**Product**
A frame kit for a high-speed FPV (first-person-view) quadcopter, fitted out by its builder with standard parts.

**Who needs it and why**
Hobby pilots who make straight-line speed runs. Ordinary racing frames meet too much air. These pilots build and repair their own aircraft, and change packs in the field.

**Targets**
- Level speed above 300 km/h.
- Flying mass 850 g, all equipment on board.
- Without propellers, it fits a case of 220 x 220 x 250 mm.
- It stands ready for take-off on ground that slopes by 10 degrees.
- The pilot can set the camera anywhere from 40 to 80 degrees above the rotor plane.
- Battery change without tools or small parts to lose.
- The USB sockets of the flight controller and the video transmitter can be reached with the aircraft closed.

**Loads and duty**
- Full thrust: 18 N from each motor.
- The battery's holding must bear 40 N toward the rear.
- A knock of 300 N at one motor, along the flight axis, must not leave a bent arm.
- Runs of 40 s at 160 A, with bursts of 240 A for 5 s.

**Must take**
- Four 2808 motors: 33 mm across, 1,950 rpm per volt, M3 screws on a 19 mm circle, M5 shaft.
- Two-bladed propellers, 133 mm across, 159 mm pitch.
- Speed controller, flight controller and video transmitter, each with M3 holes on a 30.5 mm square.
- An FPV camera 20 mm wide, with M2 side screws.
- A six-cell pack, 22.2 V, 1,800 mAh, up to 90 x 55 x 40 mm.
- A radio receiver and two aerials.

**Environment**
Outdoors in dry weather and full sun, 0 to 40 °C.

**Volume**
200 kits a year.

**Design reasoning**

**What 300 km/h asks**

At 300 km/h, or 83 m/s, the air's dynamic pressure is 0.6 x 83.3² = 4,170 Pa. An ordinary frame with the pack flat on its plate leans over and shows the air the pack's broad face. That is 90 x 55 mm, and as a blunt block it costs about 21 N. If I stand the pack on end inside a round body 75 mm across, the frontal area is 44 cm², but at a drag coefficient near 0.3 it costs about 5.5 N. So the body is a slim rocket that flies nose first, with the boards in front of a cross-shaped plate and the battery behind it.

The propellers can pull in front of the arms or push behind them. Pulling, they blow their fast wake over the arms and motor housings. I hang the motors behind the plate. Thrust then presses each motor's foot onto the plate and does not pull on its screws.

At 22.2 V the motors turn at 43,300 rpm unloaded, and I expect about 37,000 with propellers. Pitch times speed is 0.159 x 617 = 98 m/s, or 353 km/h, which leaves some slip at 300. To make 18 N at a standstill, a 133 mm disc needs at least 418 W. At 60% efficiency that is 0.18 N m at 37,000 rpm. The motor gives 4.9 mN m an ampere, so about 0.2 N m at 40 A and 0.29 at 60 A.

**The plate that carries everything**

The motors stand on a 165 mm square, 116.7 mm from the axis. The propeller tips clear the body by 12.7 mm and each other by 32 mm.

Four bolted arms would be easier to replace, but each joint would sit where the bending is greatest. I make one plate. An arm is 10 mm wide and starts to flare 74 mm from the motor. A knock of 300 N there gives 300 x 74.2 / 60 = 371 MPa in a 6 mm plate. In 5 mm it would be 534 MPa, which even a carbon laminate ordered for 550 would bear with only 3% to spare. 7075-T6 yields at about 480 and would bear the knock in 6 mm, but at 124 g the plate would be 53 g heavier than in carbon laminate. So it is 6 mm woven carbon laminate, bought in cut to shape, as my shop does not stock it. Its fibres run along the arms, and I order it for at least 550 MPa in bending, so an arm springs back from the knock. The price of one piece is that a broken arm costs the whole plate.

Three 30 mm standoffs carry a 2 mm deck of anodised 7075-T6. The speed controller and the flight controller sit on grommets below it, and the video transmitter sits on top.

**A tail that comes off by hand**

The pack's corners lie 32.0 mm from the axis. Outside them come a spigot with a 32.6 mm bore radius and a 2.6 mm wall, a gap of 0.3 mm, and 2 mm of tail shell. That makes the 37.5 mm body radius.

Screws would hold the tail, but they need a tool and get lost in grass. A side hatch would cut the shell that carries the battery. I use a bayonet. Three 6 mm round nuts, held by flush screws, are its pins. They run in J-slots of the spigot, which I call the lock ring. Push the tail 0.3 mm, turn it 16 degrees, and it pulls off. Two foam pads press the pins into their seats, and thrust and drag pull the same way. A sprung tongue clicks when the tail is home, and a key lets it go on one way only. The 40 N load is 13 N a pin. If only two pins share it, the hooks see under 10 MPa.

A pack pushed fully into one corner of its 0.75 mm play would rub on the lock ring if it reached inside, and a chafed lithium pack can catch fire. With a tail 10 mm shorter, the ring would overlap it by up to 7.5 mm. So the pack ends 5 mm behind the ring. A cup on the ring holds the front pad, and its rim stops the pack while it is still 2.5 mm clear.

The pack turns with the tail, so its leads must twist. They are 8 AWG, 6.3 mm thick, with 50 mm free between grommet and plug. I set the pack 10 degrees to one side when locked, so that it ends 6 degrees to the other side when open. All 16 degrees on one side would bend the leads harder. At 160 A the copper warms by about 2 K/s if it keeps all its heat, or by about 80 K in a 40 s run. The insulation takes up part of that heat, which leaves about 45 K, and silicone wire bears either.

**Prints and spinning parts**

At 200 kits a year, nothing here justifies a mould, and the shells have rails, sockets and wells that a mould could not release simply. Nose, tail and arm fairings are filament prints in ASA, which stands sunlight. The lock ring and spinners are PA12, sintered from powder, because their loads cross the layers.

The nose has a lens opening, two ears for the camera, and in each ear an arc slot that allows 30 to 90 degrees of tilt. At full thrust the 9 g camera pulls on its pivot with about 2 mN m. One M2 screw clamped with 50 N, 5.5 mm from the pivot, resists 55 mN m at a friction of 0.2.

Each front fairing caps a motor pad with a dome and covers three phase wires in a channel 7.6 mm wide. Three of each motor's four screws pass through its printed floor. Bearing on the print they could only be snug, at 0.15 N m, and a motor could work loose in flight. So each has a turned aluminium sleeve that carries its clamp to the plate, and all four are driven to 0.6 N m. The sleeve's rim holds the fairing down. A hollow, pointed rear fairing is taped behind each arm.

Each spinner has a bridge that the propeller nut clamps against the motor. At 1.2 N m the nut clamps with about 1.2 kN. With a friction of 0.2 that holds about 1 N m, against a peak of 0.29. Creep can take 70% of the clamp before it slips; the loss beside a warm motor is to be measured.

Air enters by the lens opening and windows, cools the boards, passes two cut-outs in the plate and leaves by the open tail. The aerials sit in the plastic nose, clear of the metal.

**Building and servicing it**

1. Fit the stack screws and the speed controller, with its battery leads already soldered. Their plug drops through the plate's slot.
2. Fit the motors, wires, front fairings and screw sleeves, then solder the wires from above.
3. Tape on the rear fairings.
4. Fit the flight controller, the lock ring with its standoffs, and the deck.
5. Plug in the camera and aerials, lower the nose and drive its three screws.
6. Fit spinners and propellers.
7. Stick on the pads, plug in the pack, slide it into the tail and twist the tail shut.

The nose screws carry a weaker locking patch than the screws below the standoffs, so the standoffs stay put when the nose comes off. The harnesses have spare length for lifting it.

**Check against the brief**

- Speed above 300 km/h: to be tested. The pitch speed allows it.
- Flying mass 850 g: missed. I estimate about 905 g for the parts, with the 53 g that the carbon plate saves already counted. The phase wires and battery leads add about 40 g, which makes about 945 g. Will the buyer accept the last 95 g?
- Case of 220 x 220 x 250 mm: met, at 198 x 198 x 236.
- Slope of 10 degrees: met by estimate. The feet's tipping line is 36 mm from the axis and the centre of mass is about 120 mm up, so it tips at about 17.
- Camera from 40 to 80 degrees: met, 30 to 90.
- Battery change without tools or small parts to lose: met. The tail twists off by hand, and its pins and the pads stay fixed.
- USB sockets: met. Each faces its own window, 25 x 15 or 20 x 13 mm, for a plug of about 12.4 x 6.5.
- Parts it must take: met as drawn. The motor pads suit the 19 mm circle, plate and deck the 30.5 mm square, the ears stand 20 mm apart, and the bay has 95 x 56.5 x 41.5 mm. Receiver and aerials have their places.
- Thrust of 18 N a motor: met, 22 MPa in an arm ordered for 550.
- Battery load of 40 N: met by calculation, with under 10 MPa in PA12 that bears about 45.
- Knock of 300 N: met by calculation, with 371 MPa in a laminate ordered for 550, or 300 x 90.7 / 60 = 453 if it lands on the motor's outer rim. The arm breaks near 445 N, or 364 there.
- Runs of 40 s at 160 A: met for the leads, at about 40 + 80 = 120 °C at most, where silicone wire bears 200. Missed for the pack: a run takes 160 x 40 / 3,600 = 1.78 Ah of its 1.8, and one burst 0.11 more. Will the buyer take shorter runs or name a pack with more charge? Board cooling is to be tested, as are the 240 A bursts. They would exceed a plain 200 A plug by 40 A, so I buy one that is also rated for 240 A over 5 s. Its housing must be no more than 21 x 11 mm and have rounded ends, to pass the plate's oval slot of 23 x 12.
- Sun and 0 to 40 °C: to be tested near the speed controller.

These are the weak spots. Those with a test stay open until it is passed, before release:

- Locking patches next to ASA are nylon, as liquid thread lock can crack it.
- The leads' tightest bend in the twist is about 29 mm by estimate, or 4.6 diameters, and needs a cycling test.
- The spinner's whirl speed is estimated at 54,000 rpm, against 42,000 in flight on a full pack. It needs a spin test behind a guard.

Open points, not yet in the model that follows:

- These wait for the buyer's answer: the last 95 g, and the runs that outlast the pack.

design.py (build123d, millimetres) builds the pieces and their assembly, and ends with product, the parts list, where each made piece names the folder of its shop programs. Its other words: bodies: what moves as one, the first standing still; joins: how the copies of a body hold; joints: a tree, each at 0 in the pose drawn; after: joints that move first; holds_by: the pair that keeps a setting, or hand, or load; stops: copies that meet at the end of a range; followers: pushed along until they touch; cables: drawn only; order: each copy with the way it comes from, and how far; show: about six seconds of the product at work; bends: pressed aside as the other moves; limbs: a latch, tab or flap that bends as part of its piece; yearly: how many are made in a year; spec: the ratings, loads, sizes and flows of such a product; turn: leaves its place by turning; drives: what moves each axis; balances: it walks, flies, swims or balances. Part 1 of 2:

FILE: design.py
"""High-speed FPV quadcopter: the frame kit, fitted out to fly. It stands on its fins, nose up, lens toward -y."""

import math

from build123d import *


# Airframe
HEIGHT = 236
BODY_R = 37.5
MOTOR_SQUARE = 165
ARM_REACH = MOTOR_SQUARE / math.sqrt(2)
ARM_ANGLES = (45, 135, 225, 315)
SEAM_Z = 145
GAP = 0.3  # play between a print and its neighbour
WALL = 1.2
LEAD_IN, GRIP = 0.5, 0.04  # chamfer at a mouth; a plug's interference
M2_CLEAR, M3_CLOSE, M3_CLEAR = 2.3, 3.2, 3.4
WELL_D = 6.2
BOSS_D = 8.6

# Main plate and deck
PLATE_T = 6
PLATE_TOP = SEAM_Z + PLATE_T
HUB_R = 35.3
WAIST_X, WAIST_FLAT, WAIST_MOUTH, WAIST_R = 24.5, 12, 34, 8
ARM_W = 10
FLARE_FROM, FLARE_TO, FLARE_R = 42.5, 36.5, 8
FLARE = FLARE_R - math.sqrt(FLARE_R**2 - (FLARE_FROM - FLARE_TO) ** 2)
INSIDE_R, EDGE_R = 1.5, 2
PAD_R, PAD_RELIEF_D, PAD_NOTCH_R = 13.5, 7.5, 4
MOTOR_CIRCLES = (16, 19)  # the two standard M3 patterns of FPV motors
MOTOR_SCREW_R = MOTOR_CIRCLES[1] / 2
STACK_SQUARE = 30.5  # standard M3 pattern of FPV boards
POST_R, POST_ANGLES, POST_D, POST_L, POST_THREAD = 31, (30, 150, 270), 5, 30, 10
KNURL_TEETH, KNURL_DEPTH, KNURL_LAND = 20, 0.2, 1.5
LEAD_Y, LEAD_PITCH, LEAD_D = 26, 11, 6.3  # 8 AWG silicone wire
LEAD_SLOT_W, LEAD_GROMMET_LIP = 12, 1  # the slot passes the battery plug
DECK_T, DECK_W, DECK_CORNER, DECK_LOBE, DECK_WAIST_X, DECK_WAIST_R = 2, 39, 4, 8, 12, 10
DECK_Z = PLATE_TOP + POST_L
DECK_TOP = DECK_Z + DECK_T

# Nose shell
NOSE_WALL = 1.6
NOSE_DOME = 53
NOSE_FLOOR = 3
NEST_WALL, NEST_LEAD = 2.2, 2  # round the deck's lobes
WELL_LIP_Z, WELL_LIP_L = 212.5, 17.4
WINDOW_W, WINDOW_H, WINDOW_R, WINDOW_Z = 25, 15, 3, 165
PORT_W, PORT_H, PORT_R, PORT_Y, PORT_Z = 20, 13, 2, -8, 187
LENS_BORE_D, LENS_BORE_Y, LENS_BORE_Z = 27, -17.2, 210
LENS_LIP = 0.5  # the lens opening's knife edge is broken
PIVOT_Y, PIVOT_Z = -11.2, 221
CAMERA_PITCH = 5.5  # between the two side screws
CAMERA_LEAN, CAMERA_SWING = 30, 30  # 60 deg of uptilt, set from 30 to 90
POCKET_W, POCKET_X, POCKET_L = 10.8, 14.2, 12
EAR_D, CHEEK_Z, CHEEK_Y = 11.5, 212, (-25, -2)
VIDEO_AERIAL, VIDEO_AERIAL_D, VIDEO_AERIAL_L = (9, 13), 8, 16
RADIO_AERIAL, RADIO_AERIAL_D, RADIO_AERIAL_L = (-15, 8), 4, 22
AERIAL_TOP, SLEEVE_L = 222, 12

# Tail shell and its twist lock
OUTLET_R, TAPER_Z, BLEND_R = 25, 49, 50
FIN_T, FIN_SPAN, FIN_Z, FIN_ROOT_R, FIN_EDGE_R, FIN_BEVEL = 2.4, 104, 54, 1.5, 1, 0.5
RIB_T, RIB_ARCH = 2.2, 6
SEAM_GAP = 0.6
PIN_Z, PIN_PAST, PIN_L = 138, 7, 5
PIN_ANGLES = tuple(a + PIN_PAST for a in POST_ANGLES)
PIN_HEAD_R = BODY_R - 0.15
PIN_D, PIN_T, PIN_SEAT_R = 6, 2.5, 34.8  # DIN 546 M3 round nuts are the bayonet's pins
BAND_R, BAND_H = 35.5, 13
RING_R, RING_BORE_R, RING_H, RING_FLOOR = BAND_R - GAP, 32.6, 15, 2.4
LOCK_TWIST, LOCK_LIFT, RAIL_RAMP, FUNNEL_W = 16, 0.3, 0.9, 2  # the pins sink LOCK_LIFT into their seats
SLOT_R, SLOT_PLAY = 31.9, 0.1
HEAD_WAY_D, HEAD_WAY_H, KEYHOLE_L = 6, 2, 1.5  # the ring screws go in by keyholes, which leave the hooks their whole wall
BULKHEAD_R, BULKHEAD_T, BULKHEAD_H, SPOKE_FROM, SPOKE_TO, BUTTRESS_SPAN = 25.5, 1.5, 7.5, -10, 38, 12
TONGUE_ROOT, TONGUE_TIP, TONGUE_GAP, TONGUE_DROP = POST_ANGLES[0] + SPOKE_TO, 109, 5, 1.5  # it trails as the tail opens
CLICK_ANGLE, CLICK_BITE, CLICK_FLANK, CLICK_TIP, CLICK_H, CLICK_LEAD = 105, 0.8, 30, 0.6, 10, 3  # the bite outlasts the tail's play and both prints' scatter
KEY_ANGLE, KEY_R, KEY_W, KEY_PLAY = 228, 33.6, 2.4, 6  # the tail goes on one way only

# Fairings and spinners
DOME_R, SKIRT_H, DOME_BLEND, DOME_FLOOR = 16.5, 11, 3.5, 2
DOME_SLEEVE_D, DOME_SLEEVE_RIM_D, DOME_SLEEVE_RIM_T = 4.8, 6, 0.5  # carries the dome screw's clamp through the printed floor
FUNNEL = ((-17, 3.7), (-12.5, 6.5))  # x and half width of the wire channel's mouth
FRONT_H, FRONT_ROOT, FRONT_RISE = 6, 34.5, 0.7
REAR_H, REAR_END, REAR_WALL, REAR_EDGE, REAR_RISE = 14.3, 98.3, 0.9, 0.9, 0.3
TAPE_T, TAPE_W, TAPE_L = 0.3, 9, 56
SPINNER_R, SPINNER_RIM, SPINNER_L, SPINNER_TIP_R, SPINNER_MOUTH_D = 16.25, 2.3, 27, 6.8, 12.5  # the mouth passes an 8 mm nut driver
BRIDGE_T, BRIDGE_W, BRIDGE_FLARE = 2.5, 12.5, 2.5
HAUNCH_L, HAUNCH_H = 8, 4  # the haunches stiffen the bridge against whirl and leave room for a 14 mm hub
SPINNER_WALL, SPINNER_LIP, SPINNER_STEP = 0.9, 0.8, 1
SPINNER_FLANGE, SPINNER_COVE, SPINNER_HOOP = 3.5, 6, 3  # the flange and a hoop past the windows hold the wall in at speed; the tip is hollow
BLADE_WINDOW_W, BLADE_WINDOW_H, BLADE_WINDOW_R = 14, 15.5, 2
SPINNER_BORE, REAMER_OVER = 5.02, 0.01  # reamed after sintering, for the M5 shaft
BLADE_ANGLES = (82, 98, 82, 98)

# Battery and its bay in the tail
PACK_X, PACK_Y, PACK_L, PACK_R = 55, 40, 90, 5
PACK_PLAY, PACK_FLOAT = 0.75, 2.5  # to the guide rails; to the flat stop at each end
CUSHION_D, CUSHION_T, CUSHION_FITTED, CUSHION_ROOM = 22, 15, 10, 24  # drawn free; the largest pack squeezes each pad by a third
PACK_Z = SEAM_Z - RING_H - 2 * PACK_FLOAT - PACK_L  # wholly behind the lock ring, even at its front stop
SEAT_Z, STOP_R = PACK_Z - CUSHION_FITTED, 18
GUIDE_X, GUIDE_W, GUIDE_FROM, GUIDE_TO, GUIDE_LEAD = 17, 6, 48, 118, 10
BAY_ANGLE = -10  # with the tail locked; the twist swings the plug to both sides of the plate's lead slot
BALANCE_Y, BALANCE_Z, BALANCE_PITCH = -24.5, 85, 2.5  # JST-XH
POWER_Y, POWER_Z, POWER_W, POWER_L, POWER_IN, PACK_EXIT = 28, 70, 11, 24, 12, 18  # keyed plug with 6.5 mm bullets; it hangs free between pack and wall

# 2808 motor, measured from its foot toward the tail
MOTOR_L, BELL_R, BELL_FROM, BELL_WALL = 20, 16.5, 7.5, 1.3
BELL_LIP_T, BELL_LIP_L = 0.4, 1  # the bell's lip centres the flux ring
FOOT_T, FOOT_R, FOOT_LUG, TUBE_D = 4, 12.5, 6.5, 11
STATOR_D, STATOR_L, STATOR_FROM, TEETH, TOOTH_W = 28, 8, 7.5, 12, 2
POLES, AIR_GAP = 14, 0.2
BEARING_BORE, BEARING_D, BEARING_W, BEARING_FROM = 4, 9, 4, (1.5, 12.5)  # 684 bearings
SHAFT_D, SHAFT_L = 5, 16  # M5 propeller shaft
COLLAR_D, COLLAR_T = 8, 1  # the propeller nut draws the bell against the shaft's collar
EXIT_ANGLE, EXIT_R, EXIT_DROP = 135, 11, 0.5
SEAT_TEETH, SEAT_TOOTH = 12, 0.3  # the knurl of the propeller seat
WIRE_D, WIRE_PITCH = 2.3, 2.4  # 14 AWG PTFE wire
WIRE_LANES = {  # each wire's bend over the lead guide, its bend past the motor screw, and where it comes down on the arm
    -1: ((-6.2, 9, 12.8), (-11.9, -1.7, 11), -18.3),
    0: ((-7.7, 11.1, 12.2), (-14.1, -0.1, 10.9), -20.2),
    1: ((-8.5, 8.2, 6.4), (-15.5, 2, 8.3), -19.8),
}

# 5.25 x 6.25 inch propeller
PROP_D, PROP_PITCH, HUB_D, HUB_T = 133, 159, 12.4, 7
PROP_NUT_T, PROP_FLANGE_D = 4.5, 11.8
BLADE = ((4, 6, 4.5), (9, 7, 3.5), (15, 9.5, 2.5), (23, 12, 1.7), (33, 12.5, 1.4), (44, 11.5, 1.2), (54, 9.5, 1), (62, 6.5, 0.8), (PROP_D / 2, 3, 0.6))  # radius, chord, thickness

# Boards and camera
PCB_T, PAD_T, PCB_HOLE_D, BOARD_W = 1.6, 0.3, 4, 38
NUT_T, NUT_AF = 2.4, 5.5  # ISO 4032 M3
GROMMET_D, GROMMET_L, SPACER_L = 6, 8, 3
GROMMET_Z = PLATE_TOP + NUT_T
ESC_Z = GROMMET_Z + (GROMMET_L - PCB_T) / 2
FC_Z = ESC_Z + GROMMET_L
VTX_Z = DECK_TOP + SPACER_L
ESC_W, ESC_TAB_W, ESC_TAB_R, PHASE_PAD_R, PHASE_PAD_PITCH = 41, 10, 29, 27, 3
CAPACITOR_Y, CAPACITOR_D, CAPACITOR_L = 29.5, 10, 12.5
SOCKET_D, SOCKET_H, PLUG_IN, PLUG_OUT = 4.3, 2.9, 3, 2  # JST-SH, 1 mm pitch
MIPI_WAYS, MIPI_PITCH, MIPI_D = 20, 0.4, 2  # the camera's micro-coax lead
VIDEO_SOCKET_X, RADIO_SOCKET_X, CAMERA_SOCKET_X, VIDEO_USB_Y = 7, -8, -5, -7
RECEIVER_W, RECEIVER_L, RECEIVER_T = 11, 18, 1
VIDEO_JACK, RADIO_JACK = (15.5, 4), (-3, 6.5)
RISER_Y, FOLD_Z, FOLD_H, LOOP_Z = 24, 172, 6.5, 196  # where the harnesses' and leads' spare length lies
JACK_H, CAMERA_THREAD = 2, 4.5
WASHER_D, WASHER_BORE, WASHER_T = 5, 2.2, 0.3  # ISO 7089 M2
CAMERA_W, CAMERA_FRONT, CAMERA_BACK, LENS_D, LENS_TIP = 20, 3, 7, 14, 10  # standard 20 mm FPV camera

ON_FLOOR = (Align.CENTER, Align.CENTER, Align.MIN)
HANGING = (Align.CENTER, Align.CENTER, Align.MAX)


def polar(r, angle):
    return r * math.cos(math.radians(angle)), r * math.sin(math.radians(angle))


POSTS = [polar(POST_R, a) for a in POST_ANGLES]
STACK = [polar(STACK_SQUARE / math.sqrt(2), a) for a in ARM_ANGLES]
LEADS = [(LEAD_PITCH / 2, LEAD_Y), (-LEAD_PITCH / 2, LEAD_Y)]
DOME_SCREWS = [polar(MOTOR_SCREW_R, a) for a in (0, 90, 270)]
LOCK_SCREW = polar(-CAMERA_PITCH, CAMERA_LEAN)  # y and z from the pivot


def flare_stations():
    """Places along the arm's root, each with how far the arm has widened there."""
    places = [FLARE_FROM + (FLARE_TO - FLARE_FROM) * k / 4 for k in range(5)]
    return [(x, FLARE_R - math.sqrt(FLARE_R**2 - (FLARE_FROM - x) ** 2)) for x in places]


def arch(x, half, height):
    """A front fairing's section at x: upright sides under a half circle."""
    with BuildSketch(Plane.YZ.offset(x), mode=Mode.PRIVATE) as section:
        with BuildLine():
            shoulder = max(height - half, 0.2)
            Polyline((-half, shoulder), (-half, 0), (half, 0), (half, shoulder))
            ThreePointArc((half, shoulder), (0, height), (-half, shoulder))
        make_face()
    return section.sketch


def ogive(x, half, depth, edge, top=0.0):
    """A rear fairing's section at x: two arcs from the flat base to a narrow trailing edge."""
    with BuildSketch(Plane.YZ.offset(x), mode=Mode.PRIVATE) as section:
        with BuildLine():
            Line((-half, -top), (half, -top))
            for side in (1, -1):
                TangentArc((side * half, -top), (side * edge / 2, -depth), tangent=(0, -1))
            Line((-edge / 2, -depth), (edge / 2, -depth))
        make_face()
    return section.sketch


def sector(inner, outer, start, end, z=0.0):
    """A piece of a ring about z, between two angles."""
    with BuildSketch(Plane.XY.offset(z), mode=Mode.PRIVATE) as ring:
        with BuildLine():
            for r in (inner, outer):
                CenterArc((0, 0), r, start, end - start)
            for a in (start, end):
                Line(polar(inner, a), polar(outer, a))
        make_face()
    return ring.sketch


def radial(angle, r=0.0, z=0.0):
    """A plane that looks outward at this angle, with its y along the body."""
    return Plane((*polar(r, angle), z), x_dir=(*polar(1, angle + 90), 0), z_dir=(*polar(1, angle), 0))


def lead_slot(width, z=0.0):
    """An oval of this width round both battery leads."""
    with BuildSketch(Plane.XY.offset(z), mode=Mode.PRIVATE) as slot:
        with Locations((0, LEAD_Y)):
            SlotCenterToCenter(LEAD_PITCH, width)
    return slot.sketch


def click_section(z, play=0.0):
    """The click's ridge, or with play its groove, from the tongue's face outward."""
    tip, foot = BAND_R + CLICK_BITE + play, RING_R - GAP
    spread = (tip - foot) / math.tan(math.radians(CLICK_FLANK))
    with BuildSketch(Plane.XY.offset(z).rotated((0, 0, CLICK_ANGLE)), mode=Mode.PRIVATE) as section:
        Polygon((foot, -CLICK_TIP / 2 - spread), (tip, -CLICK_TIP / 2), (tip, CLICK_TIP / 2), (foot, CLICK_TIP / 2 + spread), align=None)
    return section.sketch


# Pieces of the kit


def main_plate_outline():
    half, root = ARM_W / 2, ARM_W / 2 + FLARE
    notch_x = ARM_REACH - half - PAD_NOTCH_R
    lobe = (ARM_REACH - half, math.sqrt(PAD_R**2 - half**2))
    with BuildSketch(mode=Mode.PRIVATE) as arm:
        with BuildLine():
            Polyline((WAIST_X, 0), (WAIST_X, root), (FLARE_TO, root))
            TangentArc((FLARE_FROM, half), (FLARE_TO, root), tangent=(-1, 0))
            Line((FLARE_FROM, half), (notch_x, half))
            notch = TangentArc((notch_x, half), (ARM_REACH - half, half + PAD_NOTCH_R), tangent=(1, 0))  # the motor wires' way round the pad
            Line(notch @ 1, lobe)
            RadiusArc(lobe, (ARM_REACH + PAD_R, 0), PAD_R)
            mirror(about=Plane.XZ)
        make_face()
        fillet([v for v in arm.vertices() if abs(abs(v.Y) - lobe[1]) < 0.01], EDGE_R)
    with BuildSketch(mode=Mode.PRIVATE) as waist:  # the cooling air's way past the plate
        Polygon((WAIST_X, -WAIST_FLAT / 2), (BODY_R + 1, -WAIST_MOUTH / 2), (BODY_R + 1, WAIST_MOUTH / 2), (WAIST_X, WAIST_FLAT / 2), align=None)
        fillet(waist.vertices().sort_by(Axis.X)[:2], WAIST_R)
    with BuildSketch(mode=Mode.PRIVATE) as outline:
        Circle(HUB_R)
        with PolarLocations(0, 2):
            add(waist.sketch, mode=Mode.SUBTRACT)
        fillet([v for v in outline.vertices() if abs(math.hypot(v.X, v.Y) - HUB_R) < 0.01 and abs(v.Y) > 1], EDGE_R)
        with PolarLocations(0, 4, ARM_ANGLES[0]):
            add(arm.sketch)
        armpits = [polar(HUB_R, a + side * math.degrees(math.asin(root / HUB_R))) for a in ARM_ANGLES for side in (1, -1)]
        fillet([v for v in outline.vertices() if any(math.dist((v.X, v.Y), p) < 0.01 for p in armpits)], INSIDE_R)
    return outline.sketch


def make_main_plate():
    with BuildPart() as plate:
        extrude(main_plate_outline(), PLATE_T)
        with BuildSketch():
            with Locations(*STACK, *POSTS):
                Circle(M3_CLOSE / 2)
            add(lead_slot(LEAD_SLOT_W))
            with PolarLocations(ARM_REACH, 4, ARM_ANGLES[0]):
                Circle(PAD_RELIEF_D / 2)
                with PolarLocations(sum(MOTOR_CIRCLES) / 4, 4):
                    SlotCenterToCenter((MOTOR_CIRCLES[1] - MOTOR_CIRCLES[0]) / 2, M3_CLOSE)
        extrude(amount=PLATE_T, mode=Mode.SUBTRACT)
    return plate.part


def deck_outline():
    with BuildSketch(mode=Mode.PRIVATE) as outline:
        RectangleRounded(DECK_W, DECK_W, DECK_CORNER)
        with Locations((0, DECK_W / 2 - DECK_LOBE / 2)):
            SlotCenterToCenter(2 * POSTS[0][0], DECK_LOBE)
        SlotCenterPoint((0, -POST_R / 2), (0, -POST_R), DECK_LOBE)
        with PolarLocations(DECK_WAIST_X + DECK_WAIST_R, 2):
            RectangleRounded(2 * DECK_WAIST_R, DECK_W - 2 * DECK_LOBE, DECK_WAIST_R / 2, mode=Mode.SUBTRACT)
        fillet([v for v in outline.vertices() if abs(abs(v.X) - DECK_W / 2) < 0.01 and abs(v.Y + DECK_W / 2 - DECK_LOBE) < 0.01], EDGE_R)
        fillet([v for v in outline.vertices() if abs(abs(v.X) - DECK_LOBE / 2) < 0.01 and abs(v.Y + DECK_W / 2) < 0.01], EDGE_R)
    return outline.sketch


def make_deck_plate():
    with BuildPart() as deck:
        extrude(deck_outline(), DECK_T)
        with Locations((0, 0, DECK_T)), Locations(*STACK, *POSTS):
            Hole(M3_CLOSE / 2)
    return deck.part


def nose_form(inset):
    """The nose as a solid, this far inside its skin."""
    r, straight = BODY_R - inset, HEIGHT - NOSE_DOME - SEAM_Z
    with BuildPart(mode=Mode.PRIVATE) as form:
        with BuildSketch(Plane.XZ.rotated((0, 0, 45))):
            with Locations((0, straight)):
                Ellipse(r, NOSE_DOME - inset)
            Rectangle(r, HEIGHT, align=Align.MIN, mode=Mode.INTERSECT)
            Rectangle(r, straight, align=Align.MIN)
        revolve(axis=Axis.Z)
    return form.part


def make_nose_shell():
    """Its origin lies in the seam."""
    deck, top = DECK_TOP - SEAM_Z, HEIGHT - SEAM_Z
    pivot = (PIVOT_Y, PIVOT_Z - SEAM_Z)
    between = (pivot[0] + LOCK_SCREW[0] / 2, pivot[1] + LOCK_SCREW[1] / 2)
    sight = polar(POCKET_L / 2, 90 + CAMERA_LEAN)
    pocket_middle = (between[0] + sight[0], between[1] + sight[1])
    sleeves = ((VIDEO_AERIAL, VIDEO_AERIAL_D), (RADIO_AERIAL, RADIO_AERIAL_D))
    lobe, mouth = (DECK_LOBE + GAP) / 2, -DECK_T - NEST_LEAD
    with BuildPart(mode=Mode.PRIVATE) as nest:  # it draws a lobe of the deck under its screw
        with BuildSketch(Plane.YZ.rotated((0, 0, 180))):
            Polygon((lobe, 0), (lobe, -DECK_T), (lobe + NEST_WALL - 1, mouth), (lobe + NEST_WALL, mouth), (lobe + NEST_WALL, WALL), (M3_CLEAR, WALL), (M3_CLEAR, 0), align=None)
        revolve(axis=Axis.Z, revolution_arc=180)
    with BuildPart(mode=Mode.PRIVATE) as bosses:
        with BuildSketch(Plane.XY.offset(deck)):
            with PolarLocations(POST_R + BOSS_D / 2, 3, POST_ANGLES[0]):
                SlotCenterToCenter(BOSS_D, BOSS_D)
        extrude(amount=NOSE_DOME)
        with Locations(*[Location((*p, deck), (0, 0, way)) for p, way in zip(POSTS, (0, 180, 270))]):
            add(nest.part)
        for place, d in sleeves:  # aerial sleeves
            with Locations((*place, AERIAL_TOP - SLEEVE_L - SEAM_Z)):
                Cylinder(d / 2 + WALL + 0.1, NOSE_DOME, align=ON_FLOOR)
        add(nose_form(NOSE_WALL / 2), mode=Mode.INTERSECT)
    with BuildPart(mode=Mode.PRIVATE) as ears:
        with BuildSketch(Plane.YZ.offset(POCKET_X)):
            with Locations((CHEEK_Y[0], CHEEK_Z - SEAM_Z)):
                Rectangle(CHEEK_Y[1] - CHEEK_Y[0], NOSE_DOME, align=Align.MIN)
        extrude(amount=-NOSE_WALL)
        with BuildSketch(Plane.YZ.offset(POCKET_X)):
            with Locations(between):
                Circle(EAR_D / 2)
        extrude(amount=CAMERA_W / 2 - POCKET_X)
        chamfer(ears.edges().sort_by(Axis.X)[0], LEAD_IN)
        mirror(about=Plane.YZ)
        add(nose_form(GAP), mode=Mode.INTERSECT)
    with BuildPart() as nose:
        add(nose_form(0))
        add(nose_form(NOSE_WALL), mode=Mode.SUBTRACT)
        chamfer(nose.edges().filter_by(GeomType.CIRCLE).group_by(Axis.Z)[0].sort_by(SortBy.RADIUS)[0], LEAD_IN)
        add(bosses.part)
        with Locations((0, LENS_BORE_Y, LENS_BORE_Z - SEAM_Z)):
            Cylinder(LENS_BORE_D / 2, NOSE_DOME, align=ON_FLOOR, mode=Mode.SUBTRACT)
        skin = nose.faces().filter_by(GeomType.REVOLUTION).sort_by(SortBy.AREA)[-1]
        chamfer([e for e in skin.edges() if abs(math.hypot((e @ 0.5).X, (e @ 0.5).Y - LENS_BORE_Y) - LENS_BORE_D / 2) < 0.01], LENS_LIP)
        add(ears.part)
        # Camera pockets, pivot holes and tilt slots
        with BuildSketch(Plane.YZ.offset(POCKET_X), Plane.YZ.offset(-POCKET_X - BODY_R)):
            SlotCenterPoint(pocket_middle, between, POCKET_W)
        extrude(amount=BODY_R, mode=Mode.SUBTRACT)
        with BuildSketch(Plane.YZ):
            with Locations(pivot):
                Circle(M2_CLEAR / 2)
            spare = math.degrees((M2_CLEAR - 2) / 2 / CAMERA_PITCH)
            swing = CAMERA_SWING - spare
            SlotArc(Edge.make_circle(CAMERA_PITCH, Plane((*pivot, 0)), 180 + CAMERA_LEAN - swing, 180 + CAMERA_LEAN + swing), M2_CLEAR)  # its ends stop the tilt
        extrude(amount=POCKET_X + 1, both=True, mode=Mode.SUBTRACT)
        # Screw wells
        with Locations((0, 0, top)), Locations(*POSTS):
            CounterBoreHole(M3_CLEAR / 2, WELL_D / 2, top - deck - NOSE_FLOOR, top - deck)
        with BuildSketch(*[radial(a, POST_R, WELL_LIP_Z - SEAM_Z) for a in POST_ANGLES]):  # the wells' lower lips end blunt
            Ellipse(WELL_D / 2 - 0.15, WELL_LIP_L / 2)
            Rectangle(WELL_D, WELL_LIP_L, align=(Align.CENTER, Align.MIN), mode=Mode.SUBTRACT)
        extrude(amount=BOSS_D, mode=Mode.SUBTRACT)
        for place, d in sleeves:
            with Locations(Plane((*place, AERIAL_TOP - SLEEVE_L - SEAM_Z), z_dir=(0, 0, -1))):
                CounterSinkHole(d / 2 + 0.1, d / 2 + 0.1 + GAP, SLEEVE_L, 90)
        # Cooling and USB windows
        with BuildSketch(*[radial(a, WAIST_X, WINDOW_Z - SEAM_Z) for a in (0, 90, 180, 270)]):
            RectangleRounded(WINDOW_W, WINDOW_H, WINDOW_R)
        extrude(amount=BODY_R, mode=Mode.SUBTRACT)
        with BuildSketch(Plane.YZ.offset(-WAIST_X)):
            with Locations((PORT_Y, PORT_Z - SEAM_Z)):
                RectangleRounded(PORT_W, PORT_H, PORT_R)
        extrude(amount=-BODY_R, mode=Mode.SUBTRACT)
        # Arm notches
        notch = extrude(arch(POST_R, ARM_W / 2 + FLARE + GAP, PLATE_T + FRONT_H + FLARE * FRONT_RISE + 2 * GAP), BODY_R, dir=(1, 0, 0), mode=Mode.PRIVATE)
        with PolarLocations(0, 4, ARM_ANGLES[0]):
            add(notch, mode=Mode.SUBTRACT)
    return nose.part


def tail_form(inset):
    """The tail as a solid, this far inside its skin."""
    top = SEAM_Z - SEAM_GAP
    with BuildPart(mode=Mode.PRIVATE) as form:
        with BuildSketch(Plane.XZ.rotated((0, 0, 45))) as side:
            Polygon((0, 0), (OUTLET_R - inset, 0), (BODY_R - inset, TAPER_Z), (BODY_R - inset, top), (0, top), align=None)
            fillet([v for v in side.vertices() if abs(v.Y - TAPER_Z) < 0.01], BLEND_R - inset)
        revolve(axis=Axis.Z)
    return form.part


def is_fin_root(point):
    skin = min(BODY_R, OUTLET_R + (BODY_R - OUTLET_R) * point.Z / TAPER_Z)
    return min(abs(point.X), abs(point.Y)) < FIN_T and 0.1 < point.Z < FIN_Z + 1 and abs(math.hypot(point.X, point.Y) - skin) < 0.5


def guide_rail(face):
    """A T-rail that stands this far out along x, with a ramp for the battery at its top and a slope to print on at its foot."""
    depth = BODY_R - PACK_Y / 2
    with BuildPart(mode=Mode.PRIVATE) as rail:
        with BuildSketch(Plane.XZ):
            Polygon((face, GUIDE_FROM), (face + depth, GUIDE_FROM - depth), (face + depth, GUIDE_TO + GUIDE_LEAD), (face + GUIDE_LEAD, GUIDE_TO + GUIDE_LEAD), (face, GUIDE_TO), align=None)
        extrude(amount=GUIDE_W / 2, both=True)
        with BuildSketch(Plane.XY):
            with Locations((face + WALL, WALL / 2)):
                Rectangle(depth, GUIDE_W, align=Align.MIN)
            mirror(about=Plane.XZ)
        extrude(amount=SEAM_Z, mode=Mode.SUBTRACT)
        with BuildSketch(Plane.YZ):
            Polygon((WALL / 2, GUIDE_FROM), (GUIDE_W / 2, GUIDE_FROM + GUIDE_W / 2), (GUIDE_W / 2, 0), (WALL / 2, 0), align=None)
            mirror(about=Plane.YZ)
        extrude(amount=BODY_R, mode=Mode.SUBTRACT)
    return rail.part


def make_tail_shell():
    top, tip = SEAM_Z - SEAM_GAP, FIN_SPAN / 2
    sweep_back = (tip - BODY_R) / FIN_Z
    sunk = (BODY_R - WALL / 2, FIN_Z + WALL / 2 / sweep_back)
    cup, stop = CUSHION_ROOM / 2, PACK_Z - PACK_FLOAT
    with BuildPart(mode=Mode.PRIVATE) as fin:
        with BuildSketch(Plane.XZ):
            Polygon((OUTLET_R - 2, 0), (tip, 0), sunk, (OUTLET_R - 2, sunk[1]), align=None)
        extrude(amount=FIN_T / 2, both=True)
        fillet([e for e in fin.edges() if e.length > FIN_Z and e.center().X > BODY_R], FIN_EDGE_R)
    with BuildPart(mode=Mode.PRIVATE) as bay:
        with BuildSketch(Plane.XZ, Plane.YZ):  # the cross in the outlet
            with BuildLine():
                Polyline((OUTLET_R - WALL, 0), (BODY_R, 0), (BODY_R, SEAT_Z), (-BODY_R, SEAT_Z), (-BODY_R, 0), (WALL - OUTLET_R, 0))
                for side in (1, -1):
                    SagittaArc((side * (OUTLET_R - WALL), 0), (0, RIB_ARCH), -side * 0.5)
            make_face()
        extrude(amount=RIB_T / 2, both=True)
        for way in (BAY_ANGLE, 180 + BAY_ANGLE):  # six rails guide the battery and keep it off the pins
            with Locations(Rot(0, 0, way)):
                add(guide_rail(PACK_X / 2 + PACK_PLAY))
            with Locations(Rot(0, 0, way + 90)), Locations((0, GUIDE_X), (0, -GUIDE_X)):
                add(guide_rail(PACK_Y / 2 + PACK_PLAY))
        add(tail_form(WALL / 2), mode=Mode.INTERSECT)
        with BuildSketch(Plane.XZ):  # the pad's cup, whose broad rim is the battery's rear stop
            Polygon((0, SEAT_Z - WALL), (cup + WALL / 2, SEAT_Z - WALL), (STOP_R, stop - WALL), (STOP_R, stop), (cup, stop), (cup, SEAT_Z), (0, SEAT_Z), align=None)
        revolve(axis=Axis.Z)
    with BuildPart() as tail:
        add(tail_form(0))
        with PolarLocations(0, 4):
            add(fin.part)
        fillet([e for e in tail.edges() if is_fin_root(e.position_at(0.5))], FIN_ROOT_R)
        chamfer(tail.faces().sort_by(Axis.Z)[0].edges(), FIN_BEVEL)  # the round trailing edges lie on the printer's bed and are bevelled
        add(tail_form(WALL), mode=Mode.SUBTRACT)
        add(bay.part)
        with BuildSketch(Plane.XZ):  # the band that rides on the lock ring
            Polygon((BAND_R, top - BAND_H), (BODY_R - WALL / 2, top - BAND_H - 2), (BODY_R - WALL / 2, top), (BAND_R + LEAD_IN, top), (BAND_R, top - LEAD_IN), align=None)
        revolve(axis=Axis.Z)
        extrude(click_section(top, SLOT_PLAY), TONGUE_DROP + CLICK_H, dir=(0, 0, -1), mode=Mode.SUBTRACT)
        with BuildSketch(Plane.XZ.rotated((0, 0, KEY_ANGLE))):  # the key, which is also the index mark
            Polygon((KEY_R, PIN_Z + PIN_D / 2), (KEY_R, PIN_Z - PIN_D / 2), (BODY_R - WALL, PIN_Z - PIN_D), (BODY_R - WALL, PIN_Z + PIN_D / 2), align=None)
        extrude(amount=KEY_W / 2, both=True)
        with Locations(*[radial(a, PIN_SEAT_R, PIN_Z) for a in PIN_ANGLES]):
            Cylinder(PIN_D / 2, WALL, align=ON_FLOOR)
        with Locations(*[radial(a, PIN_HEAD_R, PIN_Z) for a in PIN_ANGLES]):
            CounterSinkHole(M3_CLOSE / 2, 6.72 / 2, PIN_L, 90)  # ISO 10642 M3
    return tail.part


def make_lock_ring():
    """The tail's spigot under the main plate: three J-slots, a click, and the battery's front stop. Its origin lies in the seam"""
    pin, half, entry = PIN_Z - SEAM_Z, (PIN_D + SLOT_PLAY) / 2, PIN_PAST + LOCK_TWIST
    rail, roof = pin - PIN_D / 2 + LOCK_LIFT, pin + PIN_D / 2 + SEAM_GAP + GAP
    bulkhead, reach = -BULKHEAD_H, BODY_R - SLOT_R
    front, cup = PACK_Z + PACK_L - SEAM_Z, CUSHION_ROOM / 2
    seat, stop, joint = front + CUSHION_FITTED, front + PACK_FLOAT, bulkhead + BULKHEAD_T / 2
    with BuildPart(mode=Mode.PRIVATE) as slot:
        extrude(sector(SLOT_R, BODY_R, PIN_PAST, entry, rail), roof - rail, dir=(0, 0, 1))
        with BuildSketch(radial(PIN_PAST, SLOT_R, (pin - PIN_D / 2 + roof) / 2)):  # the seat, into which the pads press the pin
            SlotOverall(PIN_D + SEAM_GAP + GAP, 2 * half, rotation=90)
        with BuildSketch(radial(entry, SLOT_R)):  # the way in, with its funnel and the ramp onto the rail
            near, mouth = -half - GAP, FUNNEL_W - RING_H
            Polygon(
                (half, roof), (half, mouth), (half + FUNNEL_W, -RING_H), (near - FUNNEL_W, -RING_H), (near, mouth), (near, rail - RAIL_RAMP),
                (near - 3 * RAIL_RAMP, rail), (near - 3 * RAIL_RAMP, roof), align=None)
        extrude(amount=reach)
    with BuildPart(mode=Mode.PRIVATE) as click:
        extrude(click_section(-TONGUE_DROP), CLICK_H, dir=(0, 0, -1))
        with BuildSketch(Plane.XZ.rotated((0, 0, CLICK_ANGLE))):  # the tail's rim rides up this slope
            foot = -TONGUE_DROP - CLICK_H
            Polygon((RING_R - GAP, foot), (BODY_R, foot), (BODY_R, foot + 2 * CLICK_LEAD), align=None)
        extrude(amount=BOSS_D, both=True, mode=Mode.SUBTRACT)
    with BuildPart() as ring:
        with BuildSketch(Plane.XY.offset(bulkhead)):  # the bulkhead covers the stack screws
            Circle(BULKHEAD_R)
            for a in POST_ANGLES:
                add(sector(BULKHEAD_R - 1, RING_BORE_R + 1, a + SPOKE_FROM, a + SPOKE_TO))
            Circle(CUSHION_ROOM / 2, mode=Mode.SUBTRACT)
        extrude(amount=BULKHEAD_T)
        with BuildSketch(Plane.XY.offset(bulkhead)):  # the screws' bosses, the tongue's buttress, and four sockets that locate the ring on the stack screws' heads
            with PolarLocations(POST_R - KEYHOLE_L / 2, 3, POST_ANGLES[0]):
                SlotCenterToCenter(KEYHOLE_L, BOSS_D)
            add(sector(BULKHEAD_R - 3, RING_BORE_R + 1, TONGUE_ROOT - BUTTRESS_SPAN, TONGUE_ROOT))
            with Locations(*STACK):
                Circle(BOSS_D / 2)
            Circle(RING_BORE_R + 1, mode=Mode.INTERSECT)
        extrude(amount=-bulkhead)
        extrude(lead_slot(LEAD_SLOT_W), bulkhead, dir=(0, 0, 1), mode=Mode.SUBTRACT)
        with Locations(*STACK):
            CounterSinkHole(HEAD_WAY_D / 2, HEAD_WAY_D / 2 + GAP, -bulkhead - BULKHEAD_T, 90)
        with BuildSketch(Plane.XZ):  # the front pad's cup, whose rim stops the battery behind the ring
            Polygon(
                (0, seat), (cup, seat), (cup, stop), (STOP_R, stop), (STOP_R, stop + WALL), (cup + WALL, stop + 3 * WALL),
                (cup + WALL, joint), (cup - WALL, joint), (cup - WALL, seat + WALL), (0, seat + WALL), align=None)
        revolve(axis=Axis.Z)
        extrude(sector(RING_BORE_R, RING_R, TONGUE_TIP + TONGUE_GAP, 360 + TONGUE_ROOT), RING_H, dir=(0, 0, -1))
        extrude(sector(RING_BORE_R, RING_R, TONGUE_ROOT, TONGUE_TIP, -TONGUE_DROP), RING_H - TONGUE_DROP, dir=(0, 0, -1))
        with BuildSketch(Plane.XZ):  # a lead-in for the tail, and a blunt inner edge toward the battery
            Polygon((RING_R - LEAD_IN, -RING_H), (RING_R + LEAD_IN, -RING_H), (RING_R + LEAD_IN, 4 * LEAD_IN - RING_H), align=None)
            Polygon((RING_BORE_R - WALL, -RING_H), (RING_BORE_R + WALL, -RING_H), (RING_BORE_R - WALL, 4 * WALL - RING_H), align=None)
        revolve(axis=Axis.Z, mode=Mode.SUBTRACT)
        add(click.part)
        with PolarLocations(0, 3, POST_ANGLES[0]):
            add(slot.part, mode=Mode.SUBTRACT)
        extrude(sector(SLOT_R, BODY_R, KEY_ANGLE - KEY_PLAY, KEY_ANGLE + LOCK_TWIST + KEY_PLAY, roof), RING_H, dir=(0, 0, -1), mode=Mode.SUBTRACT)
        extrude(lead_slot(LEAD_SLOT_W + 2 * (LEAD_GROMMET_LIP + GAP)), TONGUE_DROP, dir=(0, 0, -1), mode=Mode.SUBTRACT)
        for width, z, depth in ((M3_CLEAR, 0, RING_FLOOR), (HEAD_WAY_D, -RING_FLOOR, HEAD_WAY_H)):  # the keyholes
            with BuildSketch(Plane.XY.offset(z)), PolarLocations(POST_R - KEYHOLE_L / 2, 3, POST_ANGLES[0]):
                SlotCenterToCenter(KEYHOLE_L, width)
            extrude(amount=-depth, mode=Mode.SUBTRACT)
        with Locations((0, 0, -RING_FLOOR)), PolarLocations(POST_R - KEYHOLE_L, 3, POST_ANGLES[0]):
            Cylinder(HEAD_WAY_D / 2, RING_H, align=HANGING, mode=Mode.SUBTRACT)
    return ring.part


def make_front_fairing():
    """Its origin lies on the motor's axis, in the plate's nose face; +x points away from the body."""
    half = ARM_W / 2

    def beam(inset):
        with BuildPart(mode=Mode.PRIVATE) as solid:
            sections = [arch(x - ARM_REACH, half + grown - inset, FRONT_H + grown * FRONT_RISE - inset) for x, grown in flare_stations()]
            loft(sections)
            extrude(sections[0], ARM_REACH - FLARE_FROM - MOTOR_SCREW_R, dir=(1, 0, 0))
            extrude(sections[-1], FLARE_TO - FRONT_ROOT, dir=(-1, 0, 0))
        return solid.part

    def dome(r, drop):
        with BuildPart(mode=Mode.PRIVATE) as solid:
            with BuildSketch(Plane.XZ):
                Circle(r)
                Rectangle(r, r, align=Align.MIN, mode=Mode.INTERSECT)
                if drop:
                    Rectangle(r, drop, align=(Align.MIN, Align.MAX))
            revolve(axis=Axis.Z)
        return solid.part

    with BuildPart(mode=Mode.PRIVATE) as bosses:
        with BuildSketch():
            with Locations(*DOME_SCREWS):
                Circle(BOSS_D / 2)
            for place in DOME_SCREWS:  # ribs from each boss to the wall
                with Locations(Location((place[0], place[1], 0), math.degrees(math.atan2(place[1], place[0])))):
                    Rectangle(BOSS_D, BOSS_D / 2, align=(Align.MIN, Align.CENTER))
        extrude(amount=DOME_R)
        add(dome(DOME_R - WALL / 2, 1), mode=Mode.INTERSECT)
    with BuildPart() as fairing:
        add(dome(DOME_R, 0))
        add(beam(0))
        fillet([e for e in fairing.edges() if abs(e.position_at(0.5).length - DOME_R) < 0.01 and e.position_at(0.5).X < -DOME_R / 2 and e.position_at(0.5).Z > 0.05], DOME_BLEND)
        Cylinder(DOME_R, SKIRT_H, align=HANGING)
        add(dome(DOME_R - WALL, SKIRT_H), mode=Mode.SUBTRACT)
        chamfer(fairing.edges().group_by(Axis.Z)[0].sort_by(SortBy.LENGTH)[0], GAP)
        add(beam(WALL), mode=Mode.SUBTRACT)  # the wire channel
        loft([arch(x, wide, wide + FRONT_H - ARM_W / 2) for x, wide in FUNNEL], ruled=True, mode=Mode.SUBTRACT)
        Box(2 * DOME_R, ARM_W + 2 * GAP, SKIRT_H, align=(Align.MAX, Align.CENTER, Align.MAX), mode=Mode.SUBTRACT)
        add(bosses.part)
        with Locations((0, 0, DOME_R)), Locations(*DOME_SCREWS):
            CounterBoreHole(DOME_SLEEVE_D / 2 + 0.1, WELL_D / 2, DOME_R - DOME_FLOOR, DOME_R)
    return fairing.part


def make_rear_fairing():
    """Its origin lies on the body's axis, in the bonding face."""
    half = ARM_W / 2
    with BuildPart() as fairing:
        sections = [ogive(x, half + grown, REAR_H + grown * REAR_RISE, REAR_EDGE + grown) for x, grown in flare_stations()]
        loft(sections)
        extrude(sections[0], REAR_END - FLARE_FROM, dir=(1, 0, 0))
        Cylinder(BODY_R + GAP, 3 * REAR_H, mode=Mode.SUBTRACT)
        extrude(ogive(0, half - REAR_WALL - 0.05, REAR_H - 2, 0.5, REAR_WALL), REAR_END, dir=(1, 0, 0), mode=Mode.SUBTRACT)
    return fairing.part


def make_spinner():
    """Its origin lies in the face that bears on the motor's bell; the blade windows face x."""
    inner, bore = SPINNER_R - SPINNER_WALL, SPINNER_MOUTH_D / 2
    bend = (SPINNER_L**2 + (SPINNER_R - SPINNER_TIP_R) ** 2) / (2 * (SPINNER_R - SPINNER_TIP_R))
    hollow, hoop = bend - SPINNER_WALL, BLADE_WINDOW_H + SPINNER_HOOP
    haunch, cove, hoop_root = [(SPINNER_R - bend + math.sqrt(hollow**2 - drop**2), -drop) for drop in (BRIDGE_T + HAUNCH_H, BLADE_WINDOW_H - SPINNER_COVE, hoop)]
    mouth = (bore, -math.sqrt(hollow**2 - (bore + bend - SPINNER_R) ** 2))
    with BuildSketch(mode=Mode.PRIVATE) as bridge:
        Circle(inner + GAP)
        Circle(SPINNER_R - SPINNER_FLANGE, mode=Mode.SUBTRACT)
        Rectangle(BRIDGE_W, 2 * (SPINNER_R - SPINNER_FLANGE))
        fillet([v for v in bridge.vertices() if abs(abs(v.X) - BRIDGE_W / 2) < 0.01], BRIDGE_FLARE)
        with PolarLocations(SPINNER_R, 2):
            Rectangle(SPINNER_R, BLADE_WINDOW_W, mode=Mode.SUBTRACT)
    with BuildPart(mode=Mode.PRIVATE) as haunches:
        with BuildSketch(Plane.XZ):
            Polygon((inner + GAP, -BRIDGE_T), (inner - HAUNCH_L, -BRIDGE_T), (haunch[0] + GAP, haunch[1]), align=None)
        revolve(axis=Axis.Z)
        Box(BRIDGE_W, 2 * SPINNER_R, SPINNER_L, mode=Mode.INTERSECT)
    with BuildPart() as spinner:
        with BuildSketch(Plane.XZ):
            with BuildLine():
                Polyline(
                    (inner, 0), (inner - GAP, 0), (inner - GAP, SPINNER_STEP), (SPINNER_R - SPINNER_LIP, SPINNER_STEP), (SPINNER_R - SPINNER_LIP, SPINNER_RIM),
                    (SPINNER_R, SPINNER_RIM), (SPINNER_R, 0))
                TangentArc((SPINNER_R, 0), (SPINNER_TIP_R, -SPINNER_L), tangent=(0, -1))
                Polyline((SPINNER_TIP_R, -SPINNER_L), (bore, -SPINNER_L), mouth)
                RadiusArc(hoop_root, mouth, hollow)
                Polyline(hoop_root, (bore + LEAD_IN, -hoop), (bore, LEAD_IN - hoop), (bore, -BLADE_WINDOW_H - LEAD_IN), cove)
                TangentArc((inner, 0), cove, tangent=(0, -1))
            make_face()
        revolve(axis=Axis.Z)
        with BuildSketch(Plane.YZ):
            RectangleRounded(BLADE_WINDOW_W, 2 * BLADE_WINDOW_H, BLADE_WINDOW_R)
        extrude(amount=2 * SPINNER_R, both=True, mode=Mode.SUBTRACT)
        extrude(bridge.sketch, BRIDGE_T, dir=(0, 0, -1))
        add(haunches.part)
        CounterSinkHole(SPINNER_BORE / 2, SPINNER_BORE / 2 + LEAD_IN, BRIDGE_T, 90)
    return spinner.part


def make_dome_sleeve():
    """It stands on the plate's nose face; its rim holds the front fairing's floor down."""
    with BuildPart() as sleeve:
        Cylinder(DOME_SLEEVE_D / 2, DOME_FLOOR + DOME_SLEEVE_RIM_T, align=ON_FLOOR)
        with Locations((0, 0, DOME_FLOOR)):
            Cylinder(DOME_SLEEVE_RIM_D / 2, DOME_SLEEVE_RIM_T, align=ON_FLOOR)
        Hole(M3_CLOSE / 2)
    return sleeve.part


def make_battery_pad():
    with BuildPart() as pad:
        Cylinder(CUSHION_D / 2, CUSHION_T, align=ON_FLOOR)
    return pad.part


# Standard parts


def hexagon(across_flats):
    return RegularPolygon(across_flats / 2, 6, major_radius=False)


def make_screw(d, length, head, key):
    """A socket screw; head is the outline of its head from the shank up."""
    top = head[-1][1]
    with BuildPart() as screw:
        with BuildSketch(Plane.XZ):
            Polygon((0, -length), (0.38 * d, -length), (d / 2, 0.12 * d - length), *head, (0, top), align=None)
        revolve(axis=Axis.Z)
        with BuildSketch(Plane.XY.offset(top)):
            hexagon(key)
        extrude(amount=-0.4 * d, mode=Mode.SUBTRACT)
    return screw.part


def make_cap_screw(d, length):
    """ISO 4762"""
    r, key = {2: (1.9, 1.5), 3: (2.75, 2.5)}[d]
    return make_screw(d, length, [(d / 2, 0), (r, 0), (r, 0.9 * d), (r - 0.08 * d, d)], key)


def make_button_screw(length):
    """ISO 7380, M3"""
    return make_screw(3, length, [(1.5, 0), (2.85, 0), (2.85, 0.25), (2.6, 0.66), (2, 1.25), (1.25, 1.65)], 2)


def make_flush_screw(length):
    """ISO 10642, M3"""
    return make_screw(3, length, [(1.5, -1.86), (3.36, 0)], 2)


def make_nut(d, across_flats, height, collar=0.0, flange=0.0):
    """ISO 4032, or with a nylon collar ISO 10511; a propeller's has a flange too."""
    flat, corner, bevel = across_flats / 2, across_flats / math.sqrt(3), 0.11 * d
    with BuildPart() as nut:
        with BuildSketch():
            hexagon(across_flats)
        extrude(amount=height)
        with BuildSketch(Plane.XZ):
            Polygon((0, 0), (flat - 0.05, 0), (corner + 0.1, bevel), (corner + 0.1, height - bevel), (flat - 0.05, height), (0, height), align=None)
        revolve(axis=Axis.Z, mode=Mode.INTERSECT)
        if collar:
            with Locations((0, 0, height)):
                Cone(flat - 0.25, 0.8 * flat, collar, align=ON_FLOOR)
        if flange:
            Cylinder(flange / 2, 0.2 * d, align=ON_FLOOR)
        Hole(d / 2)
    return nut.part


def make_round_nut():
    """DIN 546, M3; a blade in its slot holds it while its screw is driven."""
    with BuildPart() as nut:
        Cylinder(PIN_D / 2, PIN_T, align=ON_FLOOR)
        chamfer(nut.edges().sort_by(Axis.Z)[-1], GAP)
        with Locations((0, 0, PIN_T)):
            Box(PIN_D, 1.2, 1, align=HANGING, mode=Mode.SUBTRACT)
        Hole(1.5)
    return nut.part


def make_washer():
    with BuildPart() as washer:
        Cylinder(WASHER_D / 2, WASHER_T, align=ON_FLOOR)
        Hole(WASHER_BORE / 2)
    return washer.part

def make_standoff():
    with BuildPart() as standoff:
        Cylinder(POST_D / 2, POST_L, align=ON_FLOOR)
        chamfer(standoff.edges().filter_by(GeomType.CIRCLE), 0.3)
        with BuildSketch(Plane.XY.offset(KNURL_LAND)):
            with PolarLocations(POST_D / 2, KNURL_TEETH, 180 / KNURL_TEETH):
                RegularPolygon(KNURL_DEPTH, 4)
        extrude(amount=POST_L - 2 * KNURL_LAND, mode=Mode.SUBTRACT)
        with Locations(Plane.XY.offset(POST_L), Plane((0, 0, 0), z_dir=(0, 0, -1))):
            Hole(1.5, POST_THREAD)
    return standoff.part


def make_grommet():
    neck = (GROMMET_L - PCB_T) / 2
    with BuildPart() as grommet:
        Cylinder(GROMMET_D / 2, GROMMET_L, align=ON_FLOOR)
        chamfer(grommet.edges().filter_by(GeomType.CIRCLE), 0.4)
        with BuildSketch(Plane.XY.offset(neck)):
            Circle(GROMMET_D)
            Circle(PCB_HOLE_D / 2, mode=Mode.SUBTRACT)
        extrude(amount=PCB_T, mode=Mode.SUBTRACT)
        Hole(1.55)
    return grommet.part


def make_lead_grommet():
    with BuildPart() as grommet:
        extrude(lead_slot(LEAD_SLOT_W), PLATE_T)
        for z in (-LEAD_GROMMET_LIP, PLATE_T):
            extrude(lead_slot(LEAD_SLOT_W + 2 * LEAD_GROMMET_LIP, z), LEAD_GROMMET_LIP)
        with Locations(*LEADS):
            Hole(LEAD_D / 2 + 0.05)
    return grommet.part


def make_spacer():
    with BuildPart() as spacer:
        Cylinder(GROMMET_D / 2, SPACER_L, align=ON_FLOOR)
        Hole(M3_CLOSE / 2)
    return spacer.part


def make_block(x, y, z, corner=0.0):
    """A chip, or a strip of tape."""
    with BuildPart() as block:
        Box(x, y, z, align=ON_FLOOR)
        if corner:
            fillet(block.edges().filter_by(Axis.Z), corner)
    return block.part


# The motor, a bought unit with its origin in its foot and its shaft toward -z


def make_motor_base():
    seat, end = BEARING_FROM[0] + BEARING_W, BEARING_FROM[1] + BEARING_W
    with BuildPart() as base:
        with BuildSketch():
            Circle(MOTOR_SCREW_R - 1.5)
            with PolarLocations(0, 2, angular_range=180):
                SlotOverall(2 * FOOT_R, FOOT_LUG)
        extrude(amount=-FOOT_T)
        with BuildSketch(Plane.XY.offset(-EXIT_DROP)):  # the lead guide
            with PolarLocations(EXIT_R, 1, EXIT_ANGLE):
                RectangleRounded(7.6, 7.4, 1)
        extrude(amount=EXIT_DROP - FOOT_T)
        Cylinder(TUBE_D / 2, end, align=HANGING)
        Hole(BEARING_D / 2 - 0.6, end)
        Hole(BEARING_D / 2, seat)
        with Locations((0, 0, -BEARING_FROM[1])):
            Cylinder(BEARING_D / 2, BEARING_W, align=HANGING, mode=Mode.SUBTRACT)
        with PolarLocations(MOTOR_SCREW_R, 4):
            Hole(1.5, FOOT_T)
    return base.part


def make_stator():
    with BuildPart() as stator:
        with BuildSketch(Plane.XY.offset(-STATOR_FROM)):
            Circle(STATOR_D / 2)
            Circle(STATOR_D / 2 - 0.8, mode=Mode.SUBTRACT)
            with PolarLocations(STATOR_D / 2, TEETH, 180 / TEETH):
                Rectangle(3, 1.4, mode=Mode.SUBTRACT)
            with PolarLocations(TUBE_D / 2, TEETH):
                Rectangle((STATOR_D - TUBE_D) / 2 - 0.4, TOOTH_W, align=(Align.MIN, Align.CENTER))
            Circle(TUBE_D / 2 + 1.8)
            Circle(TUBE_D / 2, mode=Mode.SUBTRACT)
        extrude(amount=-STATOR_L)
    return stator.part


def make_winding():
    inner, length, build = TUBE_D / 2 + 2.3, 4.8, 1.5
    middle = -STATOR_FROM - STATOR_L / 2
    with BuildPart(mode=Mode.PRIVATE) as coil:
        for r, width in ((inner, 3.9), (inner + length, 6)):
            with BuildSketch(Plane.YZ.offset(r)):
                with Locations((0, middle)):
                    RectangleRounded(width, STATOR_L + 2 * build, 1.4)
        loft()
        with Locations((inner, 0, middle)):
            Box(3 * length, TOOTH_W, STATOR_L, mode=Mode.SUBTRACT)
    with BuildPart() as winding:
        with BuildSketch(Plane.XY.offset(-STATOR_FROM + 0.6)):  # the links from coil to coil
            Circle(inner + 0.8)
            Circle(inner - 1, mode=Mode.SUBTRACT)
        extrude(amount=1.4)
        with PolarLocations(0, TEETH):
            add(coil.part)
    return winding.part


def make_bearing_ring(bore, outside):
    with BuildPart() as ring:
        Cylinder(outside / 2, BEARING_W, align=HANGING)
        Hole(bore / 2)
    return ring.part


def make_bell():
    inner, shoulder, hub = BELL_R - BELL_WALL, STATOR_FROM + STATOR_L, BEARING_FROM[1] + BEARING_W
    with BuildPart() as bell:
        with BuildSketch(Plane.XZ):
            Polygon(
                (inner, -shoulder), (BELL_R - BELL_LIP_T, -shoulder), (BELL_R - BELL_LIP_T, BELL_LIP_L - shoulder), (BELL_R, BELL_LIP_L - shoulder),
                (BELL_R, -shoulder - 0.3), (BELL_R - 3.5, 0.6 - MOTOR_L), (HUB_D / 2 + 0.8, 0.4 - MOTOR_L), (HUB_D / 2, -MOTOR_L),
                (SHAFT_D / 2, -MOTOR_L), (SHAFT_D / 2, -hub - COLLAR_T), (4.5, -hub - COLLAR_T), (5.5, -hub - 1.3), (BELL_R - 3.6, -hub - 1.1), (inner, -shoulder), align=None)
        revolve(axis=Axis.Z)
        with PolarLocations(10, 6):
            Hole(3.2)
        with Locations((0, 0, -MOTOR_L)), PolarLocations(SHAFT_D, SEAT_TEETH):  # the knurl bites into the spinner's bridge
            Box(SHAFT_D - 1.5, SEAT_TOOTH * math.sqrt(2), SEAT_TOOTH * math.sqrt(2), rotation=(45, 0, 0), mode=Mode.SUBTRACT)
    return bell.part


def make_flux_ring():
    """The rotor's steel rim, which carries the flux from magnet to magnet."""
    with BuildPart() as ring:
        with Locations((0, 0, -BELL_FROM)):
            Cylinder(BELL_R, STATOR_L - BELL_LIP_L, align=HANGING)
            Cylinder(BELL_R - BELL_LIP_T, STATOR_L, align=HANGING)
            Hole(BELL_R - BELL_WALL)
    return ring.part


def make_magnets():
    outer = BELL_R - BELL_WALL
    with BuildPart() as magnets:
        with BuildSketch(Plane.XY.offset(-STATOR_FROM - 0.2)):
            Circle(outer)
            Circle(STATOR_D / 2 + AIR_GAP, mode=Mode.SUBTRACT)
            with PolarLocations(outer - 0.25, POLES):
                Rectangle(3, 1.2, align=(Align.MAX, Align.CENTER), mode=Mode.SUBTRACT)
        extrude(amount=0.4 - STATOR_L)
    return magnets.part


def make_motor_shaft():
    hub, end = BEARING_FROM[1] + BEARING_W, MOTOR_L + SHAFT_L
    with BuildPart() as shaft:
        with BuildSketch(Plane.XZ):  # the head at its foot is a screw of its own that keeps the bell on
            Polygon(
                (0, 0.2), (2, 0.2), (2.8, -0.6), (2.8, -BEARING_FROM[0]), (BEARING_BORE / 2, -BEARING_FROM[0]), (BEARING_BORE / 2, -hub),
                (2.8, -hub), (2.8, -hub - 0.2), (COLLAR_D / 2, -hub - 0.2), (COLLAR_D / 2, -hub - COLLAR_T), (SHAFT_D / 2, -hub - COLLAR_T),
                (SHAFT_D / 2, 0.5 - end), (SHAFT_D / 2 - 0.5, -end), (0, -end), align=None)
        revolve(axis=Axis.Z)
        with BuildSketch(Plane.XY.offset(0.2)):
            hexagon(2)
        extrude(amount=-1.2, mode=Mode.SUBTRACT)
    return shaft.part


def make_propeller(hand):
    """hand is 1 if it turns anticlockwise as seen from the nose. Its origin lies in the hub's nose face."""
    with BuildPart(mode=Mode.PRIVATE) as blade:
        for r, chord, thick in BLADE:
            angle = math.atan(PROP_PITCH / (2 * math.pi * r))
            with BuildSketch(Plane.YZ.offset(r)):
                with Locations((0, -HUB_T / 2)):  # the sections lie on one radial line, so that their pull doesn't bend the root
                    Ellipse(chord / 2, thick / 2, rotation=math.degrees(angle))
        loft()
        if hand < 0:
            mirror(about=Plane.XZ, mode=Mode.REPLACE)
    with BuildPart() as propeller:
        Cylinder(HUB_D / 2, HUB_T, align=HANGING, rotation=(0, 0, 90))
        with PolarLocations(0, 2):
            add(blade.part)
        Hole(SHAFT_D / 2 + 0.03)
    return propeller.part


# Boards with their origins in their undersides, camera and battery, all bought


def board_holes():
    with Locations(*STACK):
        Cylinder(PCB_HOLE_D / 2, 4 * PCB_T, mode=Mode.SUBTRACT)


def make_speed_controller():
    with BuildPart() as board:
        with BuildSketch():
            Rectangle(ESC_W, ESC_W)
            with PolarLocations(0, 2, ARM_ANGLES[0], 180):
                RectangleRounded(2 * ESC_TAB_R, ESC_TAB_W, 1)
            with Locations((0, LEAD_Y - 2)):
                RectangleRounded(2 * LEAD_PITCH - 2, 13, 2)
            SlotCenterPoint((0, LEAD_Y), (0, CAPACITOR_Y), CAPACITOR_D + 1)
        extrude(amount=PCB_T)
        with BuildSketch(Plane.XY.offset(PCB_T)):  # the motors' solder pads face the open nose
            with PolarLocations(PHASE_PAD_R, 4, ARM_ANGLES[0]), GridLocations(0, PHASE_PAD_PITCH, 1, 3):
                Rectangle(3, 2.4)
        extrude(amount=PAD_T)
        with BuildSketch():  # the battery leads are soldered on before the board is fitted
            with Locations(*LEADS):
                RectangleRounded(7, 7, 1)
        extrude(amount=-PAD_T)
        board_holes()
    return board.part


def make_capacitor():
    with BuildPart() as can:
        Cylinder(CAPACITOR_D / 2, CAPACITOR_L, align=ON_FLOOR)
        fillet(can.edges().sort_by(Axis.Z)[-1], 0.6)
        with Locations((0, 0, 2)):
            Torus(CAPACITOR_D / 2 + 0.2, 0.6, mode=Mode.SUBTRACT)
    return can.part


def make_flight_controller():
    with BuildPart() as board:
        with BuildSketch():
            RectangleRounded(BOARD_W, BOARD_W, 3.5)
        extrude(amount=PCB_T)
        with BuildSketch(Plane.XY.offset(PCB_T)):  # solder pads
            with Locations((-5.6, 15.6), (5.6, 15.6), (0, -10.5)), GridLocations(2.8, 2.8, 4, 2):
                Rectangle(2, 2)
        extrude(amount=0.2)
        with Locations((15.5, 8.5, PCB_T)):  # boot button
            Box(3, 4, 1.5, align=ON_FLOOR)
        with Locations((-7, 0, 0), (7, 0, 0)):  # coils of the 5 V and 9 V converters
            Box(4.5, 4.5, 2, align=HANGING)
        board_holes()
    return board.part


def make_video_transmitter():
    with BuildPart() as board:
        with BuildSketch():
            RectangleRounded(BOARD_W, BOARD_W, 3.5)
        extrude(amount=PCB_T)
        with Locations((*VIDEO_JACK, PCB_T)):  # U.FL
            Cylinder(1.3, JACK_H, align=ON_FLOOR)
        with Locations(*STACK):
            Cylinder(M3_CLOSE / 2, 4 * PCB_T, mode=Mode.SUBTRACT)
    return board.part


def make_heat_sink():
    with BuildPart() as sink:
        Box(22, 20, 6, align=ON_FLOOR)
        with Locations((0, 0, 2.5)), GridLocations(0, 3, 1, 6):
            Box(22, 1.8, 6, align=ON_FLOOR, mode=Mode.SUBTRACT)
    return sink.part


def make_receiver():
    with BuildPart() as board:
        Box(RECEIVER_W, RECEIVER_L, RECEIVER_T, align=HANGING)
        with Locations((0, 0, -RECEIVER_T)):
            Box(8, 8, 1.2, align=HANGING)
        with Locations((*RADIO_JACK, -RECEIVER_T)):  # U.FL
            Cylinder(1.3, JACK_H, align=HANGING)
    return board.part


def make_usb_socket():
    """USB-C; its mouth faces +x."""
    with BuildPart() as socket:
        with BuildSketch(Plane.YZ):
            with Locations((0, 1.6)):
                RectangleRounded(8.9, 3.2, 1.2)
        extrude(amount=-7.3)
        with BuildSketch(Plane.YZ):
            with Locations((0, 1.6)):
                RectangleRounded(8.3, 2.6, 1)
                Rectangle(6.7, 0.7, mode=Mode.SUBTRACT)
        extrude(amount=-6.2, mode=Mode.SUBTRACT)
    return socket.part


def plug_section(span, play):
    """JST-SH, with its key ribs; span is the width of its contacts."""
    with BuildSketch(Plane.XZ, mode=Mode.PRIVATE) as section:
        with Locations((0, SOCKET_H / 2)):
            Rectangle(span + 0.6 + play, 1.9 + play)
        with Locations((0, SOCKET_H / 2 - 0.4)):
            Rectangle(span + 1.2 + play, 0.6 + play)
    return section.sketch


def make_socket(span):
    """Its mouth lies at the origin and faces -y."""
    with BuildPart() as socket:
        Box(span + 2, SOCKET_D, SOCKET_H, align=(Align.CENTER, Align.MIN, Align.MIN))
        extrude(plug_section(span, 0), PLUG_IN, dir=(0, 1, 0), mode=Mode.SUBTRACT)
    return socket.part
